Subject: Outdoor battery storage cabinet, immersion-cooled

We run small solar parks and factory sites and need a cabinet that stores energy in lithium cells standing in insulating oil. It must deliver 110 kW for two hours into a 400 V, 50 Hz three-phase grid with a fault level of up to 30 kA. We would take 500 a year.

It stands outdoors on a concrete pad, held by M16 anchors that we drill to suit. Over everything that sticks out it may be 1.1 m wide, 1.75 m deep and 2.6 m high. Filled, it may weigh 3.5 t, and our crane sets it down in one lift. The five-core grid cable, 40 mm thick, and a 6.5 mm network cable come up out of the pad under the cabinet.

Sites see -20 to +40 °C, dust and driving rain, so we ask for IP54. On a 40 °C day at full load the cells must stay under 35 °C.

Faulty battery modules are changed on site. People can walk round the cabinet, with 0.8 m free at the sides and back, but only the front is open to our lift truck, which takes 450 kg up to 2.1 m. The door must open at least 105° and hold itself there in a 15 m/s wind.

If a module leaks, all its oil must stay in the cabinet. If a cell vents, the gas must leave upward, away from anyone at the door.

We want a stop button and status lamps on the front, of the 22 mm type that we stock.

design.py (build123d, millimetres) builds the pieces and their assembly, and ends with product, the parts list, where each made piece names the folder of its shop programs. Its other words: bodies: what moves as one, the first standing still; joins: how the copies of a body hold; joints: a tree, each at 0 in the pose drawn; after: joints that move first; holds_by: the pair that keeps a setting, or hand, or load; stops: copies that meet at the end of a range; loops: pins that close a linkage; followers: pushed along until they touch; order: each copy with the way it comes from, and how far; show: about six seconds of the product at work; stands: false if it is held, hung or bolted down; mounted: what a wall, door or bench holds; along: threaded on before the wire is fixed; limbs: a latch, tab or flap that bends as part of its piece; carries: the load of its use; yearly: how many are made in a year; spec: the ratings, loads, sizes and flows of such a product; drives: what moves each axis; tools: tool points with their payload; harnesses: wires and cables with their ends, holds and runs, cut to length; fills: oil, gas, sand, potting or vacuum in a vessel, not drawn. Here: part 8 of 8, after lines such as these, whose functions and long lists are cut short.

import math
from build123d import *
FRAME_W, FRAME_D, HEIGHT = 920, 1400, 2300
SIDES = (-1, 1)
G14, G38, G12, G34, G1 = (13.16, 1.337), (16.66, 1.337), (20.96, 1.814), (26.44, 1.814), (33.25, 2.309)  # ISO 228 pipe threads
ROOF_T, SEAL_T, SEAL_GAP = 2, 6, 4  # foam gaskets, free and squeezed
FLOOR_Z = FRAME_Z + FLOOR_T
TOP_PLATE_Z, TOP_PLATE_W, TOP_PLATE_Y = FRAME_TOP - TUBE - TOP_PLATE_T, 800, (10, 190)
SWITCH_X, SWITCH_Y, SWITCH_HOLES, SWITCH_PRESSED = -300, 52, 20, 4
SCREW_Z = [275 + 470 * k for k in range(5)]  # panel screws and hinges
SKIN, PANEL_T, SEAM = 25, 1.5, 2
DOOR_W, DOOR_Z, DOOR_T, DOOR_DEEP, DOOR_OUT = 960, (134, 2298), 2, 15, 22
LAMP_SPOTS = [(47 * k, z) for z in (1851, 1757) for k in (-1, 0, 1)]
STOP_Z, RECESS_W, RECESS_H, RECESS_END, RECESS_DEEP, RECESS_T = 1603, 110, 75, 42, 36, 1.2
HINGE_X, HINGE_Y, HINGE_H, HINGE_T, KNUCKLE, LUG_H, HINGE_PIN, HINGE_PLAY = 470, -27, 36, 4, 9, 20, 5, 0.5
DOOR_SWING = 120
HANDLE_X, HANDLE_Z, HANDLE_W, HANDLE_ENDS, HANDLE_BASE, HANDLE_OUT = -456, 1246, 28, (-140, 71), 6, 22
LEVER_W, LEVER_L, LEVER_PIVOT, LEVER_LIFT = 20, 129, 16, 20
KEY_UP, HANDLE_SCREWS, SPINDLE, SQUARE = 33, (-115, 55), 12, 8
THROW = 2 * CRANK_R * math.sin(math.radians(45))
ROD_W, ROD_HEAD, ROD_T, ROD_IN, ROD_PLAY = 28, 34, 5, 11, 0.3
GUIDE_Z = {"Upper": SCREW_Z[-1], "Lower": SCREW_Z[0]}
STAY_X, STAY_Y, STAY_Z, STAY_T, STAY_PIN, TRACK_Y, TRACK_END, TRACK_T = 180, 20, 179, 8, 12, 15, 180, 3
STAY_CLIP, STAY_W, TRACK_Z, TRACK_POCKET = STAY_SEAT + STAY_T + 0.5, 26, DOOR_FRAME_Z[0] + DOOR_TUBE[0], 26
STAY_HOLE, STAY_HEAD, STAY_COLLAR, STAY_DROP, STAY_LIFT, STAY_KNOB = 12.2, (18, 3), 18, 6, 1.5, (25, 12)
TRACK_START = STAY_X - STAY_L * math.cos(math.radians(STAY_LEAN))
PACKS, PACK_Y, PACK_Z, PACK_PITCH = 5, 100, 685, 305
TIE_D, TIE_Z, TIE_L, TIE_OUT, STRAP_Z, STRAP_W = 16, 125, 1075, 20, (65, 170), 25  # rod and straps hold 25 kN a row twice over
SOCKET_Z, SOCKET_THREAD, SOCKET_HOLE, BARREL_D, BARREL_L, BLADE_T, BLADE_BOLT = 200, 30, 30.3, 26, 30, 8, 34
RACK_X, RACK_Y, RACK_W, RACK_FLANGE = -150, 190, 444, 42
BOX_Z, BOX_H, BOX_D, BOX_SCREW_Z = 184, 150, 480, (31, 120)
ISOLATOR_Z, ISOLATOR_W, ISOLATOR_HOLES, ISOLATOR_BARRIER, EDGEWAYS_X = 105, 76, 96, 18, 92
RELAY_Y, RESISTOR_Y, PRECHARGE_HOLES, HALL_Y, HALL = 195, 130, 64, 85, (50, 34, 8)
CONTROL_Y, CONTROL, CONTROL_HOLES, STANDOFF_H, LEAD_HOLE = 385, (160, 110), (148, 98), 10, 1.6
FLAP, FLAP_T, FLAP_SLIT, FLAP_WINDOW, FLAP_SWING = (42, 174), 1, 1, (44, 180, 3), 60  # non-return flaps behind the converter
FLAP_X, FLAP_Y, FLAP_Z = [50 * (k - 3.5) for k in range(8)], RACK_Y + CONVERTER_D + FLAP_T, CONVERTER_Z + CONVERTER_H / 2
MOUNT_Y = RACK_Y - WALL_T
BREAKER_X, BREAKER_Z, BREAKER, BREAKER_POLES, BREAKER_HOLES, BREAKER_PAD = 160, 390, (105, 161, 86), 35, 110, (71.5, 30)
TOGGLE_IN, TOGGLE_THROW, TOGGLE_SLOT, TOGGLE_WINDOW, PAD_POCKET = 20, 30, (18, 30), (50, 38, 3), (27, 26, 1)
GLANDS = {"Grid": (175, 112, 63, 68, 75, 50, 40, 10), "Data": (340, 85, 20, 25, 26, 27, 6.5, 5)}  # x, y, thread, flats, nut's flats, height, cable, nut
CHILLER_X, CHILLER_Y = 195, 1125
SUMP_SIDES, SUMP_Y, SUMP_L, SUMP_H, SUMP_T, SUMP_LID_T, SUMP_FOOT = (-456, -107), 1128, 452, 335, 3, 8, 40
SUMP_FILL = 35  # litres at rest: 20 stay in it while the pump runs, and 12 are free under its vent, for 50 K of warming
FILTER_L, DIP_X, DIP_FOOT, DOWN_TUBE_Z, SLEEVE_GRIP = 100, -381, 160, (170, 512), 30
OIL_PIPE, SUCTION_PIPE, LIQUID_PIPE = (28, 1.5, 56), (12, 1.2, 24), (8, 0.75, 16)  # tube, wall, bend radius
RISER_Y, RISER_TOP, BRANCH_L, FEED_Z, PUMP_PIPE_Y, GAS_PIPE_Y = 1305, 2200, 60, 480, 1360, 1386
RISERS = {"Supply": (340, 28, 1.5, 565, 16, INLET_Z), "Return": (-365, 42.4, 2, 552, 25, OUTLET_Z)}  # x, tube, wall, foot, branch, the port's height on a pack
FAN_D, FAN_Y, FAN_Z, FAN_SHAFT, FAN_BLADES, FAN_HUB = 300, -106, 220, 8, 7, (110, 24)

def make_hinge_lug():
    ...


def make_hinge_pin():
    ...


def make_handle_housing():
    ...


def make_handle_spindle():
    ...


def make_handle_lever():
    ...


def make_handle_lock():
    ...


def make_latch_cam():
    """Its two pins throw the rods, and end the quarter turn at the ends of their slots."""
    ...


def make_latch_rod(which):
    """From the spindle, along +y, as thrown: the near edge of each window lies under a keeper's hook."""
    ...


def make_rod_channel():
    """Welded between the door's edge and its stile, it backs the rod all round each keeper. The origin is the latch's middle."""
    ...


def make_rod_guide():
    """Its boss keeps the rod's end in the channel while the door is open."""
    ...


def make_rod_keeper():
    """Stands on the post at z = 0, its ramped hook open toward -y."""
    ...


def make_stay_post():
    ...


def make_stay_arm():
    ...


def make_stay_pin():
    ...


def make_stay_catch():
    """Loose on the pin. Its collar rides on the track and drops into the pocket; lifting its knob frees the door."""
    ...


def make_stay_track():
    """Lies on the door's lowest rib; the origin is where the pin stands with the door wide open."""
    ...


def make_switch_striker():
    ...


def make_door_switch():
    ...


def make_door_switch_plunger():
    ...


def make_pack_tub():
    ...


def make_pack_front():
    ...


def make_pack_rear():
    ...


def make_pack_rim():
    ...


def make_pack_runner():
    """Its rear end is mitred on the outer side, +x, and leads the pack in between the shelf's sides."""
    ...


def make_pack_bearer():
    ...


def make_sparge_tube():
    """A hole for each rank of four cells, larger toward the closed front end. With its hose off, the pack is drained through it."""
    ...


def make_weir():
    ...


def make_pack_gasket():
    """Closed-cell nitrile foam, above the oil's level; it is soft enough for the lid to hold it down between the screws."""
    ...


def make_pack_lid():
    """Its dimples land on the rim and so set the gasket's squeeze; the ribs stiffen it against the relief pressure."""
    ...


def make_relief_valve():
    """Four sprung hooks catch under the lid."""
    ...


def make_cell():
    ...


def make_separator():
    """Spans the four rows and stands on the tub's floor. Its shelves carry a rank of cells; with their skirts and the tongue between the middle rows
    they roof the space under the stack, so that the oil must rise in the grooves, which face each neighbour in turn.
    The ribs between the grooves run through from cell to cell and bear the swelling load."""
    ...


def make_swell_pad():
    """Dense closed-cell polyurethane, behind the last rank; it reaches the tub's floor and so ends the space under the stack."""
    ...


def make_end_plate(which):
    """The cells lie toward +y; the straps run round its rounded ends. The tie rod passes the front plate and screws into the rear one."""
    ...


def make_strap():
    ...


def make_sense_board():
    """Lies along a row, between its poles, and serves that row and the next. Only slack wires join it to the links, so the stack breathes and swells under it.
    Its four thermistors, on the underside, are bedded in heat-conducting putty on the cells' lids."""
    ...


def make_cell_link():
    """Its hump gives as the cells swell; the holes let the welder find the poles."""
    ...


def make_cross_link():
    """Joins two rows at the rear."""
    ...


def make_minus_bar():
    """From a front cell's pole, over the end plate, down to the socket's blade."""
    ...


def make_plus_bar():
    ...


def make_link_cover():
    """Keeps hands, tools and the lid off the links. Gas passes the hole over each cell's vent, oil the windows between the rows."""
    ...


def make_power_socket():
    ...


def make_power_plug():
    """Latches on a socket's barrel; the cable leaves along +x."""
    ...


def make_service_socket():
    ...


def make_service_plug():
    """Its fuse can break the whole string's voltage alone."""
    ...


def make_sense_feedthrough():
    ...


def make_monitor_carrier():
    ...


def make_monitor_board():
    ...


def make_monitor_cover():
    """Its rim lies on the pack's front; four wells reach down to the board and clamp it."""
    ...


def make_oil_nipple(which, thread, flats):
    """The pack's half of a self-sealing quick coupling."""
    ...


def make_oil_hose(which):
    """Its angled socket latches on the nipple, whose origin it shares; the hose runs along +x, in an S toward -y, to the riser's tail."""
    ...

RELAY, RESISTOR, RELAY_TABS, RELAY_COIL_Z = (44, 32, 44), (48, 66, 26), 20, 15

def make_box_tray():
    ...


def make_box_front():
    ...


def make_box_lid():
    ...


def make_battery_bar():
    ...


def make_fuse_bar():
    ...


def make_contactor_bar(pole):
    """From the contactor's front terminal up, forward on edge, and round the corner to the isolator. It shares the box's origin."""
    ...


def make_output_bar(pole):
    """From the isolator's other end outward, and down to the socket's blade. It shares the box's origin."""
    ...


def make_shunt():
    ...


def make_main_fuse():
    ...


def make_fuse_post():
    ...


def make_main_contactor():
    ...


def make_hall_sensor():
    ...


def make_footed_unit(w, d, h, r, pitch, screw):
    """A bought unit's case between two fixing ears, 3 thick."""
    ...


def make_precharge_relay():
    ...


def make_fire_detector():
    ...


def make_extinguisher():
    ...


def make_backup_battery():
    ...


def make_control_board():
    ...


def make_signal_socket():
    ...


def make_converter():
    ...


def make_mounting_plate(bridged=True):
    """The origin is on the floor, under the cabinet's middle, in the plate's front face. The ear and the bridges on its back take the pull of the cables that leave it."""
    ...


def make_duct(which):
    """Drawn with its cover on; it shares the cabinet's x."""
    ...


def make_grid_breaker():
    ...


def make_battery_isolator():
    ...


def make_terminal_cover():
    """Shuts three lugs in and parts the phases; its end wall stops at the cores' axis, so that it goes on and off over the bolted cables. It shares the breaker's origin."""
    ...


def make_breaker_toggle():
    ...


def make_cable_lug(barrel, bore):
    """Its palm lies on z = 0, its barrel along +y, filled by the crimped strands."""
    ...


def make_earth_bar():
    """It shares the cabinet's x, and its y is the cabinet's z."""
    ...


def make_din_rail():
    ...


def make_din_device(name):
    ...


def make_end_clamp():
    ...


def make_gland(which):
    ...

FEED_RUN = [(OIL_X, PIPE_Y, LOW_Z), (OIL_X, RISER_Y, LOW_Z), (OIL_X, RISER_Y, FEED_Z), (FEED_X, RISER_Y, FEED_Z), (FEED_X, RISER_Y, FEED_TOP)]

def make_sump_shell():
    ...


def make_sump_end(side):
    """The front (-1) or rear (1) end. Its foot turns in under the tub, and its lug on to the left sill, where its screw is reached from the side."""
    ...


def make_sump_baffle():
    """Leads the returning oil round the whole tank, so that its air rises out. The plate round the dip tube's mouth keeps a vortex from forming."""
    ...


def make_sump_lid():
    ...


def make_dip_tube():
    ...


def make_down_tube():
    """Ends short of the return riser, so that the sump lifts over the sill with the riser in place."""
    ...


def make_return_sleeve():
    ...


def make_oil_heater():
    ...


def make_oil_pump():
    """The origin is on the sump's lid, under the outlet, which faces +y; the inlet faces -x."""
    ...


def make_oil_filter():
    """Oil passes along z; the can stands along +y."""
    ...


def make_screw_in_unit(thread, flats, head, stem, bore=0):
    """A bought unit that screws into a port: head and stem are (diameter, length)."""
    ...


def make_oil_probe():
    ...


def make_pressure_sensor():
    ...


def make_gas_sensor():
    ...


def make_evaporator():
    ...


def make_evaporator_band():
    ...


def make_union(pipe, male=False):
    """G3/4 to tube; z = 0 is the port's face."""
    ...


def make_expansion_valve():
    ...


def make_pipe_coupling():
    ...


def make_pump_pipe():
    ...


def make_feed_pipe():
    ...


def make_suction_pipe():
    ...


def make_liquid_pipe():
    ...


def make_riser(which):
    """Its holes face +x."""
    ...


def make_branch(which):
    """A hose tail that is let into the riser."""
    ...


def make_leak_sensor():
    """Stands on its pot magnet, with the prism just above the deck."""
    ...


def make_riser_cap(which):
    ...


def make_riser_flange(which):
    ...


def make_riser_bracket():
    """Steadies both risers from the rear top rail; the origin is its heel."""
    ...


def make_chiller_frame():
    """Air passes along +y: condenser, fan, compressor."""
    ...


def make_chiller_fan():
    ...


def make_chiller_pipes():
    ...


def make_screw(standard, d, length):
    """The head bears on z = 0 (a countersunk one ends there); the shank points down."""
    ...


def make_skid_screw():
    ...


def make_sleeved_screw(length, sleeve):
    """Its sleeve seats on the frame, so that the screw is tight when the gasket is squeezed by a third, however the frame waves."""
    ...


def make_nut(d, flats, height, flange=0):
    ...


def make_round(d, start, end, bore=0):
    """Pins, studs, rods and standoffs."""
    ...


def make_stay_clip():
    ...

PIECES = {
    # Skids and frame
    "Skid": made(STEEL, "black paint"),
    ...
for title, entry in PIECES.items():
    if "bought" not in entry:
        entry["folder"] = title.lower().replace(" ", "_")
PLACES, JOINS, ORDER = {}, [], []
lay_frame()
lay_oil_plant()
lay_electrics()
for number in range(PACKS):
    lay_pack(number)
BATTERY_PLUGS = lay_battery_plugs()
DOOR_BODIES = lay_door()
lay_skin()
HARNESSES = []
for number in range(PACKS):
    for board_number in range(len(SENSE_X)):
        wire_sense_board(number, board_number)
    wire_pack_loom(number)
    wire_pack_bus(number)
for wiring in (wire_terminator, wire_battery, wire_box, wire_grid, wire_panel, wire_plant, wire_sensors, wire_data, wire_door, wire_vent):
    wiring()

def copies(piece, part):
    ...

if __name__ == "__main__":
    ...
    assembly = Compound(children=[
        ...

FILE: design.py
        *copies("Hinge lug", make_hinge_lug()),  # Hinge lug
        *copies("Hinge pin", make_hinge_pin()),  # Hinge pin
        *copies("Handle housing", make_handle_housing()),  # Handle housing
        *copies("Handle spindle", make_handle_spindle()),  # Handle spindle
        *copies("Handle lever", make_handle_lever()),  # Handle lever
        *copies("Handle lock", make_handle_lock()),  # Handle lock
        *copies("Latch cam", make_latch_cam()),  # Latch cam
        *copies("Upper latch rod", make_latch_rod("Upper")),  # Upper latch rod
        *copies("Lower latch rod", make_latch_rod("Lower")),  # Lower latch rod
        *copies("Rod channel", make_rod_channel()),  # Rod channel
        *copies("Rod guide", make_rod_guide()),  # Rod guide
        *copies("Rod keeper", make_rod_keeper()),  # Rod keeper
        *copies("Stay post", make_stay_post()),  # Stay post
        *copies("Stay arm", make_stay_arm()),  # Stay arm
        *copies("Stay pin", make_stay_pin()),  # Stay pin
        *copies("Stay catch", make_stay_catch()),  # Stay catch
        *copies("Stay track", make_stay_track()),  # Stay track
        *copies("Stay clip", make_stay_clip()),  # Stay clip
        *copies("Switch striker", make_switch_striker()),  # Switch striker
        *copies("Door switch", make_door_switch()),  # Door switch
        *copies("Door switch plunger", make_door_switch_plunger()),  # Door switch plunger
        *copies("Pack tub", make_pack_tub()),  # Pack tub
        *copies("Pack front", make_pack_front()),  # Pack front
        *copies("Pack rear", make_pack_rear()),  # Pack rear
        *copies("Pack rim", make_pack_rim()),  # Pack rim
        *copies("Pack runner", make_pack_runner()),  # Pack runner
        *copies("Pack bearer", make_pack_bearer()),  # Pack bearer
        *copies("Sparge tube", make_sparge_tube()),  # Sparge tube
        *copies("Weir", make_weir()),  # Weir
        *copies("Pack gasket", make_pack_gasket()),  # Pack gasket
        *copies("Pack lid", make_pack_lid()),  # Pack lid
        *copies("Relief valve", make_relief_valve()),  # Relief valve
        *copies("Cell", make_cell()),  # Cell
        *copies("Separator", make_separator()),  # Separator
        *copies("Swell pad", make_swell_pad()),  # Swell pad
        *copies("Front end plate", make_end_plate("Front")),  # Front end plate
        *copies("Rear end plate", make_end_plate("Rear")),  # Rear end plate
        *copies("Strap", make_strap()),  # Strap
        *copies("Tie rod", make_round(TIE_D, -TIE_L, 0)),  # Tie rod
        *copies("Sense board", make_sense_board()),  # Sense board
        *copies("Cell link", make_cell_link()),  # Cell link
        *copies("Cross link", make_cross_link()),  # Cross link
        *copies("Minus bar", make_minus_bar()),  # Minus bar
        *copies("Plus bar", make_plus_bar()),  # Plus bar
        *copies("Link cover", make_link_cover()),  # Link cover
        *copies("Power socket", make_power_socket()),  # Power socket
        *copies("Socket nut", make_nut(SOCKET_THREAD, 36, 7)),  # Socket nut
        *copies("Power plug", make_power_plug()),  # Power plug
        *copies("Service socket", make_service_socket()),  # Service socket
        *copies("Service plug", make_service_plug()),  # Service plug
        *copies("Sense feedthrough", make_sense_feedthrough()),  # Sense feedthrough
        *copies("Monitor carrier", make_monitor_carrier()),  # Monitor carrier
        *copies("Monitor board", make_monitor_board()),  # Monitor board
        *copies("Monitor cover", make_monitor_cover()),  # Monitor cover
        *copies("Inlet coupling", make_oil_nipple("Supply", G38, 24)),  # Inlet coupling
        *copies("Outlet coupling", make_oil_nipple("Return", G34, 32)),  # Outlet coupling
        *copies("Box tray", make_box_tray()),  # Box tray
        *copies("Box front", make_box_front()),  # Box front
        *copies("Box lid", make_box_lid()),  # Box lid
        *copies("Battery bar", make_battery_bar()),  # Battery bar
        *copies("Fuse bar", make_fuse_bar()),  # Fuse bar
        *copies("Minus contactor bar", make_contactor_bar("Minus")),  # Minus contactor bar
        *copies("Plus contactor bar", make_contactor_bar("Plus")),  # Plus contactor bar
        *copies("Minus output bar", make_output_bar("Minus")),  # Minus output bar
        *copies("Plus output bar", make_output_bar("Plus")),  # Plus output bar
        *copies("Battery isolator", make_battery_isolator()),  # Battery isolator
        *copies("Isolator toggle", make_breaker_toggle()),  # Isolator toggle
        *copies("Shunt", make_shunt()),  # Shunt
        *copies("Main fuse", make_main_fuse()),  # Main fuse
        *copies("Fuse post", make_fuse_post()),  # Fuse post
        *copies("Main contactor", make_main_contactor()),  # Main contactor
        *copies("Hall sensor", make_hall_sensor()),  # Hall sensor
        *copies("Precharge relay", make_precharge_relay()),  # Precharge relay
        *copies("Precharge resistor", make_footed_unit(*RESISTOR, 2, PRECHARGE_HOLES, 4)),  # Precharge resistor
        *copies("Control board", make_control_board()),  # Control board
        *copies("Standoff", make_round(4.2, 0, STANDOFF_H, 3)),  # Standoff
        *copies("Signal socket", make_signal_socket()),  # Signal socket
        *copies("Bus socket", make_signal_socket()),  # Bus socket
        *copies("Converter", make_converter()),  # Converter
        *copies("Mounting plate", make_mounting_plate()),  # Mounting plate
        *copies("Grid breaker", make_grid_breaker()),  # Grid breaker
        *copies("Breaker toggle", make_breaker_toggle()),  # Breaker toggle
        *copies("Terminal cover", make_terminal_cover()),  # Terminal cover
        *copies("Cable lug", make_cable_lug(16, 11.5)),  # Cable lug
        *copies("Lower duct", make_duct("Lower")),  # Lower duct
        *copies("Upper duct", make_duct("Upper")),  # Upper duct
        *copies("Earth bar", make_earth_bar()),  # Earth bar
        *copies("Device rail", make_din_rail()),  # Device rail
        *copies("End clamp", make_end_clamp()),  # End clamp
        *copies("Neutral terminal", make_din_device("Neutral terminal")),  # Neutral terminal
        *copies("Surge arrester", make_din_device("Surge arrester")),  # Surge arrester
        *copies("Pump breaker", make_din_device("Pump breaker")),  # Pump breaker
        *copies("Cooling fuses", make_din_device("Cooling fuses")),  # Cooling fuses
        *copies("Supply fuse", make_din_device("Supply fuse")),  # Supply fuse
        *copies("Power terminals", make_din_device("Power terminals")),  # Power terminals
        *copies("Pump contactor", make_din_device("Pump contactor")),  # Pump contactor
        *copies("Chiller contactor", make_din_device("Chiller contactor")),  # Chiller contactor
        *copies("Heater contactor", make_din_device("Heater contactor")),  # Heater contactor
        *copies("Control supply", make_din_device("Control supply")),  # Control supply
        *copies("Signal terminals", make_din_device("Signal terminals")),  # Signal terminals
        *copies("Energy controller", make_din_device("Energy controller")),  # Energy controller
        *copies("Safety relay", make_din_device("Safety relay")),  # Safety relay
        *copies("Grid gland", make_gland("Grid")),  # Grid gland
        *copies("Data gland", make_gland("Data")),  # Data gland
        *copies("Locknut M63", make_nut(63, 75, 10)),  # Locknut M63
        *copies("Locknut M20", make_nut(20, 26, 5)),  # Locknut M20
        *copies("Fire detector", make_fire_detector()),  # Fire detector
        *copies("Extinguisher", make_extinguisher()),  # Extinguisher
        *copies("Backup battery", make_backup_battery()),  # Backup battery
        *copies("Chiller frame", make_chiller_frame()),  # Chiller frame
        *copies("Chiller fan", make_chiller_fan()),  # Chiller fan
        *copies("Chiller pipes", make_chiller_pipes()),  # Chiller pipes
        *copies("Evaporator", make_evaporator()),  # Evaporator
        *copies("Evaporator band", make_evaporator_band()),  # Evaporator band
        *copies("Oil union", make_union(OIL_PIPE[0])),  # Oil union
        *copies("Pump union", make_union(OIL_PIPE[0], male=True)),  # Pump union
        *copies("Suction union", make_union(SUCTION_PIPE[0])),  # Suction union
        *copies("Expansion valve", make_expansion_valve()),  # Expansion valve
        *copies("Suction pipe", make_suction_pipe()),  # Suction pipe
        *copies("Liquid pipe", make_liquid_pipe()),  # Liquid pipe
        *copies("Sump shell", make_sump_shell()),  # Sump shell
        *copies("Front sump end", make_sump_end(-1)),  # Front sump end
        *copies("Rear sump end", make_sump_end(1)),  # Rear sump end
        *copies("Sump baffle", make_sump_baffle()),  # Sump baffle
        *copies("Sump lid", make_sump_lid()),  # Sump lid
        *copies("Dip tube", make_dip_tube()),  # Dip tube
        *copies("Down tube", make_down_tube()),  # Down tube
        *copies("Return sleeve", make_return_sleeve()),  # Return sleeve
        *copies("Oil pump", make_oil_pump()),  # Oil pump
        *copies("Oil filter", make_oil_filter()),  # Oil filter
        *copies("Oil heater", make_oil_heater()),  # Oil heater
        *copies("Oil probe", make_oil_probe()),  # Oil probe
        *copies("Fill coupling", make_screw_in_unit(G12, 27, (19, 45), (15, SUMP_H - 10), 12)),  # Fill coupling
        *copies("Pump pipe", make_pump_pipe()),  # Pump pipe
        *copies("Feed pipe", make_feed_pipe()),  # Feed pipe
        *copies("Pipe coupling", make_pipe_coupling()),  # Pipe coupling
        *copies("Supply riser", make_riser("Supply")),  # Supply riser
        *copies("Return riser", make_riser("Return")),  # Return riser
        *copies("Supply branch", make_branch("Supply")),  # Supply branch
        *copies("Return branch", make_branch("Return")),  # Return branch
        *copies("Supply cap", make_riser_cap("Supply")),  # Supply cap
        *copies("Return cap", make_riser_cap("Return")),  # Return cap
        *copies("Supply flange", make_riser_flange("Supply")),  # Supply flange
        *copies("Return flange", make_riser_flange("Return")),  # Return flange
        *copies("Riser bracket", make_riser_bracket()),  # Riser bracket
        *copies("Gas sensor", make_gas_sensor()),  # Gas sensor
        *copies("Pressure sensor", make_pressure_sensor()),  # Pressure sensor
        *copies("Leak sensor", make_leak_sensor()),  # Leak sensor
        *copies("Supply hose", make_oil_hose("Supply")),  # Supply hose
        *copies("Return hose", make_oil_hose("Return")),  # Return hose
        *copies("Skid screw", make_skid_screw()),  # Skid screw
        *copies("Panel screw", make_sleeved_screw(30, SKIN)),  # Panel screw
        *copies("Roof screw", make_sleeved_screw(12, ROOF_T + SEAL_GAP)),  # Roof screw
        *copies("Flange bolt M8x12", make_screw("DIN6921", 8, 12)),  # Flange bolt M8x12
        *copies("Flange bolt M8x16", make_screw("DIN6921", 8, 16)),  # Flange bolt M8x16
        *copies("Contact screw", make_screw("DIN6900", 8, 16)),  # Contact screw
        *copies("Flange nut M16", make_nut(TIE_D, 24, 16, 34.5)),  # Flange nut M16
        *copies("Button screw M4x6", make_screw("ISO7380", 4, 6)),  # Button screw M4x6
        *copies("Button screw M4x8", make_screw("ISO7380", 4, 8)),  # Button screw M4x8
        *copies("Button screw M4x12", make_screw("ISO7380", 4, 12)),  # Button screw M4x12
        *copies("Button screw M5x10", make_screw("ISO7380", 5, 10)),  # Button screw M5x10
        *copies("Button screw M5x12", make_screw("ISO7380", 5, 12)),  # Button screw M5x12
        *copies("Button screw M10x25", make_screw("ISO7380", 10, 25)),  # Button screw M10x25
        *copies("Cap screw M3x6", make_screw("ISO4762", 3, 6)),  # Cap screw M3x6
        *copies("Cap screw M4x35", make_screw("ISO4762", 4, 35)),  # Cap screw M4x35
        *copies("Cap screw M5x90", make_screw("ISO4762", 5, 90)),  # Cap screw M5x90
        *copies("Cap screw M6x10", make_screw("ISO4762", 6, 10)),  # Cap screw M6x10
        *copies("Cap screw M6x20", make_screw("ISO4762", 6, 20)),  # Cap screw M6x20
        *copies("Cap screw M8x12", make_screw("ISO4762", 8, 12)),  # Cap screw M8x12
        *copies("Cap screw M10x220", make_screw("ISO4762", 10, 220)),  # Cap screw M10x220
        *copies("Countersunk screw M5x10", make_screw("ISO10642", 5, 10)),  # Countersunk screw M5x10
        *copies("Hexagon screw M6x12", make_screw("ISO4017", 6, 12)),  # Hexagon screw M6x12
        *copies("Hexagon screw M6x16", make_screw("ISO4017", 6, 16)),  # Hexagon screw M6x16
        *copies("Hexagon screw M20x25", make_screw("ISO4017", 20, 25)),  # Hexagon screw M20x25
    ])

OUT, UP = [0, -1, 0], [0, 0, 1]
SPINDLE_AT = [HANDLE_X, -DOOR_OUT - LEVER_PIVOT, HANDLE_Z]
LIFTED = {"key": 90, "lever": LEVER_LIFT}
FLAPS = {f"flap {k + 1}": x - FLAP[0] / 2 for k, x in enumerate(FLAP_X)}  # their roots

product = {
    "name": "Immersion-cooled battery storage cabinet",
    "yearly": 500,
    "pieces": PIECES,
    "bodies": {"frame": ["Skid-1"], **DOOR_BODIES, "plunger": ["Door switch plunger-1"], "toggle": ["Breaker toggle-1"], "isolator toggle": ["Isolator toggle-1"], "fan": ["Chiller fan-1"]},
    "joins": JOINS,

    "joints": [
        {"name": "door", "type": "hinge", "on": "frame", "moves": "door", "at": [HINGE_X, HINGE_Y, SCREW_Z[2]], "axis": UP, "range": [0, DOOR_SWING], "after": {**LIFTED, "latch": 90}, "holds_by": "hand"},  # or, wide open, by the stay's catch
        {"name": "key", "type": "hinge", "on": "door", "moves": "key", "at": [HANDLE_X, -DOOR_OUT - HANDLE_OUT, HANDLE_Z + KEY_UP], "axis": OUT, "range": [0, 90]},
        {"name": "latch", "type": "hinge", "on": "door", "moves": "spindle", "at": SPINDLE_AT, "axis": OUT, "range": [0, 90], "after": LIFTED, "holds_by": "hand"},
        {"name": "lever", "type": "hinge", "on": "spindle", "moves": "lever", "at": SPINDLE_AT, "axis": [-1, 0, 0], "range": [0, LEVER_LIFT], "after": {"key": 90}, "holds_by": "hand"},
        {"name": "upper rod", "type": "slide", "on": "door", "moves": "upper rod", "at": [HANDLE_X, ROD_IN - DOOR_OUT, GUIDE_Z["Upper"]], "axis": [0, 0, -1], "range": [0, THROW], "after": LIFTED},
        {"name": "lower rod", "type": "slide", "on": "door", "moves": "lower rod", "at": [HANDLE_X, ROD_IN - DOOR_OUT, GUIDE_Z["Lower"]], "axis": UP, "range": [0, THROW], "after": LIFTED},
        {"name": "stay", "type": "hinge", "on": "frame", "moves": "stay", "at": [STAY_X, STAY_Y, STAY_Z], "axis": UP},  # the door leads it through 140 degrees
        {"name": "stay catch", "type": "slide", "on": "stay", "moves": "stay catch", "at": [TRACK_START, TRACK_Y, TRACK_Z + TRACK_T], "axis": [0, 0, -1], "range": [-STAY_LIFT, STAY_DROP], "after": {**LIFTED, "latch": 90, "door": DOOR_SWING}},
        {"name": "stop button", "type": "slide", "on": "door", "moves": "stop head", "at": [0, -DOOR_OUT, STOP_Z], "axis": [0, 1, 0], "range": [0, 5]},
        {"name": "door switch", "type": "slide", "on": "frame", "moves": "plunger", "at": [SWITCH_X, SWITCH_Y - 12, TOP_PLATE_Z - 12.5], "axis": OUT, "range": [SWITCH_PRESSED - 6, SWITCH_PRESSED]},
        {"name": "breaker", "type": "hinge", "on": "frame", "moves": "toggle", "at": [BREAKER_X, MOUNT_Y - BREAKER[2] + TOGGLE_IN, BREAKER_Z], "axis": [1, 0, 0], "range": [0, TOGGLE_THROW],
         "holds_by": ["Grid breaker-1", "Breaker toggle-1"]},
        {"name": "isolator", "type": "hinge", "on": "frame", "moves": "isolator toggle", "at": [RACK_X, RACK_Y + TOGGLE_IN, BOX_Z + ISOLATOR_Z], "axis": UP, "range": [0, TOGGLE_THROW],
         "holds_by": ["Battery isolator-1", "Isolator toggle-1"]},
        {"name": "fan", "type": "hinge", "on": "frame", "moves": "fan", "at": [CHILLER_X, CHILLER_Y + FAN_Y, FLOOR_Z + FAN_Z], "axis": [0, 1, 0]},
    ],
    "loops": [
        *[{"type": "slot", "between": [rod, "spindle"], "at": [HANDLE_X - s * THROW / 2, ROD_IN + ROD_T / 2 - DOOR_OUT, HANDLE_Z + s * THROW / 2], "axis": OUT, "along": [1, 0, 0]}
          for s, rod in zip(SIDES, ("lower rod", "upper rod"))],
        {"type": "slot", "between": ["door", "stay"], "at": [TRACK_START, TRACK_Y, TRACK_Z + TRACK_T / 2], "axis": UP, "along": [1, 0, 0]},
    ],
    "stops": [
        {"joint": "door", "at": DOOR_SWING, "between": ["Stay track-1", "Stay catch-1"]},
        {"joint": "stay catch", "at": STAY_DROP, "between": ["Stay catch-1", "Stay track-1"]},
        {"joint": "stay catch", "at": -STAY_LIFT, "between": ["Stay catch-1", "Stay pin-1"]},
        *[{"joint": f"{which.lower()} rod", "at": end, "between": [f"{which} latch rod-1", "Latch cam-1"]} for which in GUIDE_Z for end in (0, THROW)],
    ],
    "followers": [{"joint": "door switch", "between": ["Door switch plunger-1", "Switch striker-1"], "toward": 1},
                  {"joint": "stay catch", "between": ["Stay catch-1", "Stay track-1"], "toward": 1}],
    "limbs": [{"name": name, "of": "Flap sheet-1", "box": [[x, (FLAP_SLIT - FLAP[1]) / 2, -FLAP_T], [x + FLAP[0] - FLAP_SLIT / 2, (FLAP[1] - FLAP_SLIT) / 2, 2 * FLAP_T]],
               "at": [RACK_X + x, FLAP_Y - FLAP_T / 2, FLAP_Z], "axis": UP, "range": [0, FLAP_SWING]} for name, x in FLAPS.items()],
    "drives": [{"joint": "fan", "by": ["Chiller frame-1", "Chiller fan-1"], "rated": 1, "peak": 1.4, "speed": 18000, "brake": False}],
    # Supplies
    #   Battery, 832 V DC (728 to 936), 150 A (172 A when flat): packs 1 to 5 in series by orange 70 mm2 cables, each pack with a 1000 V 250 A
    #     fuse in its service plug; minus and plus through the side rails' bushes to the high-voltage box (shunt, two 250 A fuses, two
    #     contactors, precharge, hand isolator); two orange cables on to the converter.
    #   Grid, 400 V three-phase, 180 A: M63 floor gland, 70 mm2 cores to the 250 A breaker, set to 200 A, and on to the converter; neutral to
    #     its rail terminal and on to the converter; earth to the earth bar, and from there in 35 mm2 to converter and frame, in 16 mm2 to
    #     box and arrester, in 4 mm2 to the loads' terminals; a 6 mm2 strap from the frame to the door.
    #   Auxiliaries, 400 and 230 V, 15 A: three 10 mm2 taps, under 1 m long, from the breaker's load side and one from the neutral terminal,
    #     through the arrester's terminals to the pump's three-pole breaker (0.7 A), the cooling fuses (chiller gG 16 A on L1, heater gG 6 A
    #     on L2) and the supply fuse (gG 6 A on L3). The loads' neutrals and earths meet in the power terminals.
    #   Control, 24 V DC, 2.5 A: the rail supply, behind the supply fuse; it feeds the signal terminals, and they the energy controller, the
    #     safety relay and the box. Without the grid its backup battery keeps monitors, detectors and extinguisher alive for 6 hours.
    # Loads and inputs
    #   Pump 250 W (three phases and earth), compressor with condenser fan 2250 W and oil heater 1000 W (phase, neutral and earth): each on its
    #     own contactor, by the plant loom through the bulkhead's grommet; the controller's outputs work the coils. The converter feeds its own fans.
    #   Oil level and temperature probe: controller inputs, by a screened cable in the same loom.
    #   Leak sensor in the deck, oil pressure sensor, hydrogen sensor, fire and gas detector, door switch (inputs) and extinguisher (output):
    #     the sensor loom, up the tray between the right posts.
    #   Six lamps: controller outputs; stop button: the safety relay's two channels; both by the door loom.
    #   The safety relay gives RUN, and the door switch passes it on as SAFE, which feeds the coils of pump, chiller and heater contactors, the
    #     control board's coil supply and the converter's enable. When the relay drops, it also trips the grid breaker.
    #   Main contactors and precharge relay: the control board; a CAN cable to the box. Their coil supply passes the isolator's auxiliary
    #     contact, so none of them closes while it is open, and the output voltage is read on its converter side.
    #   Shunt, Hall sensor, battery and output voltage, insulation to earth: the control board. Cell voltages and temperatures: a sense
    #     board on each pair of rows, by a loom with its own two supply leads for each row to the pack's monitor board; 24 V and CAN chain the five of them to the control board.
    #   Converter: CAN and enable from the signal terminals. Site data: M20 floor gland.
    # Gas: a vent tube from the return riser's head to the roof breather; what the packs' relief valves let go leaves by the bay vent.
    "harnesses": HARNESSES,
    "order": ORDER,
    "fills": [*[{"in": f"Pack tub-{n + 1}", "of": "mineral oil", "litres": 57} for n in range(PACKS)], {"in": "Sump shell-1", "of": "mineral oil", "litres": SUMP_FILL}],
    "carries": [{"on": ["Roof-1"], "newtons": 1400}],  # snow, 1 kN a square metre
    "stands": False,
    "mounted": ["Skid-1", "Skid-2"],
    "show": [
        {"light": True, "seconds": 0.4},
        {"move": {"key": 90}, "seconds": 0.4},
        {"move": {"lever": LEVER_LIFT}, "seconds": 0.4},
        {"move": {"latch": 90}, "seconds": 0.7},
        {"move": {"door": DOOR_SWING}, "seconds": 2},
        {"move": {"fan": 1440, **dict.fromkeys(FLAPS, FLAP_SWING)}, "seconds": 1.4, "steady": True},
        {"move": {"stop button": 5, "breaker": TOGGLE_THROW, "isolator": TOGGLE_THROW}, "seconds": 0.7},
    ],
    "spec": {
        "size": [FRAME_W + 2 * SKIN, None, None],
        "grams": 2_700_000,
        "volts": 832, "amps": 150, "hz": 50, "ka": 36, "watts": 125_000, "watts_lost": 6300, "cooling": "OFAF", "ip": "IP54",  # the oil gives its heat to the air through a chiller
        "loads": [{"in": "Pack tub-1", "bar": 0.04}, {"in": "Feed pipe-1", "bar": 1.5},  # the relief valves of pack and pump
                  *[{"on": f"Rod keeper-{k}", "newtons": 3000, "way": OUT} for k in (1, 3)]],  # 0.1 bar on the door, and its gasket
        "hot": {"Oil heater-1": 70},
        "flows": [{"of": "oil", "bar": 0.03, "in": list(Vector(FEED_RUN[0]) + Vector(0, 5, 0)), "out": [RISERS["Return"][0], RISER_Y, DOWN_TUBE_Z[0] + 5], "bore": 2}],  # the packs' pressure; 0.8 bar ahead of the orifices
        "mates": [["Door-1", "22 mm hole", [LAMP_SPOTS[1][0], -DOOR_OUT, LAMP_SPOTS[1][1]], OUT], ["Stop recess-1", "22 mm hole"],
                  ["Cell-1", "prismatic 280"], ["Device rail-1", "DIN rail"], ["Cable lug-1", "lug M8"],
                  *[["Floor-1", f"gland hole M{thread}", [x, y, FLOOR_Z], UP] for x, y, thread, *_ in GLANDS.values()]],
        "swap": {"pull": OUT, "grip": "Pack front-1", "release": "bolts", "live": False, "tools": True},
    },
}
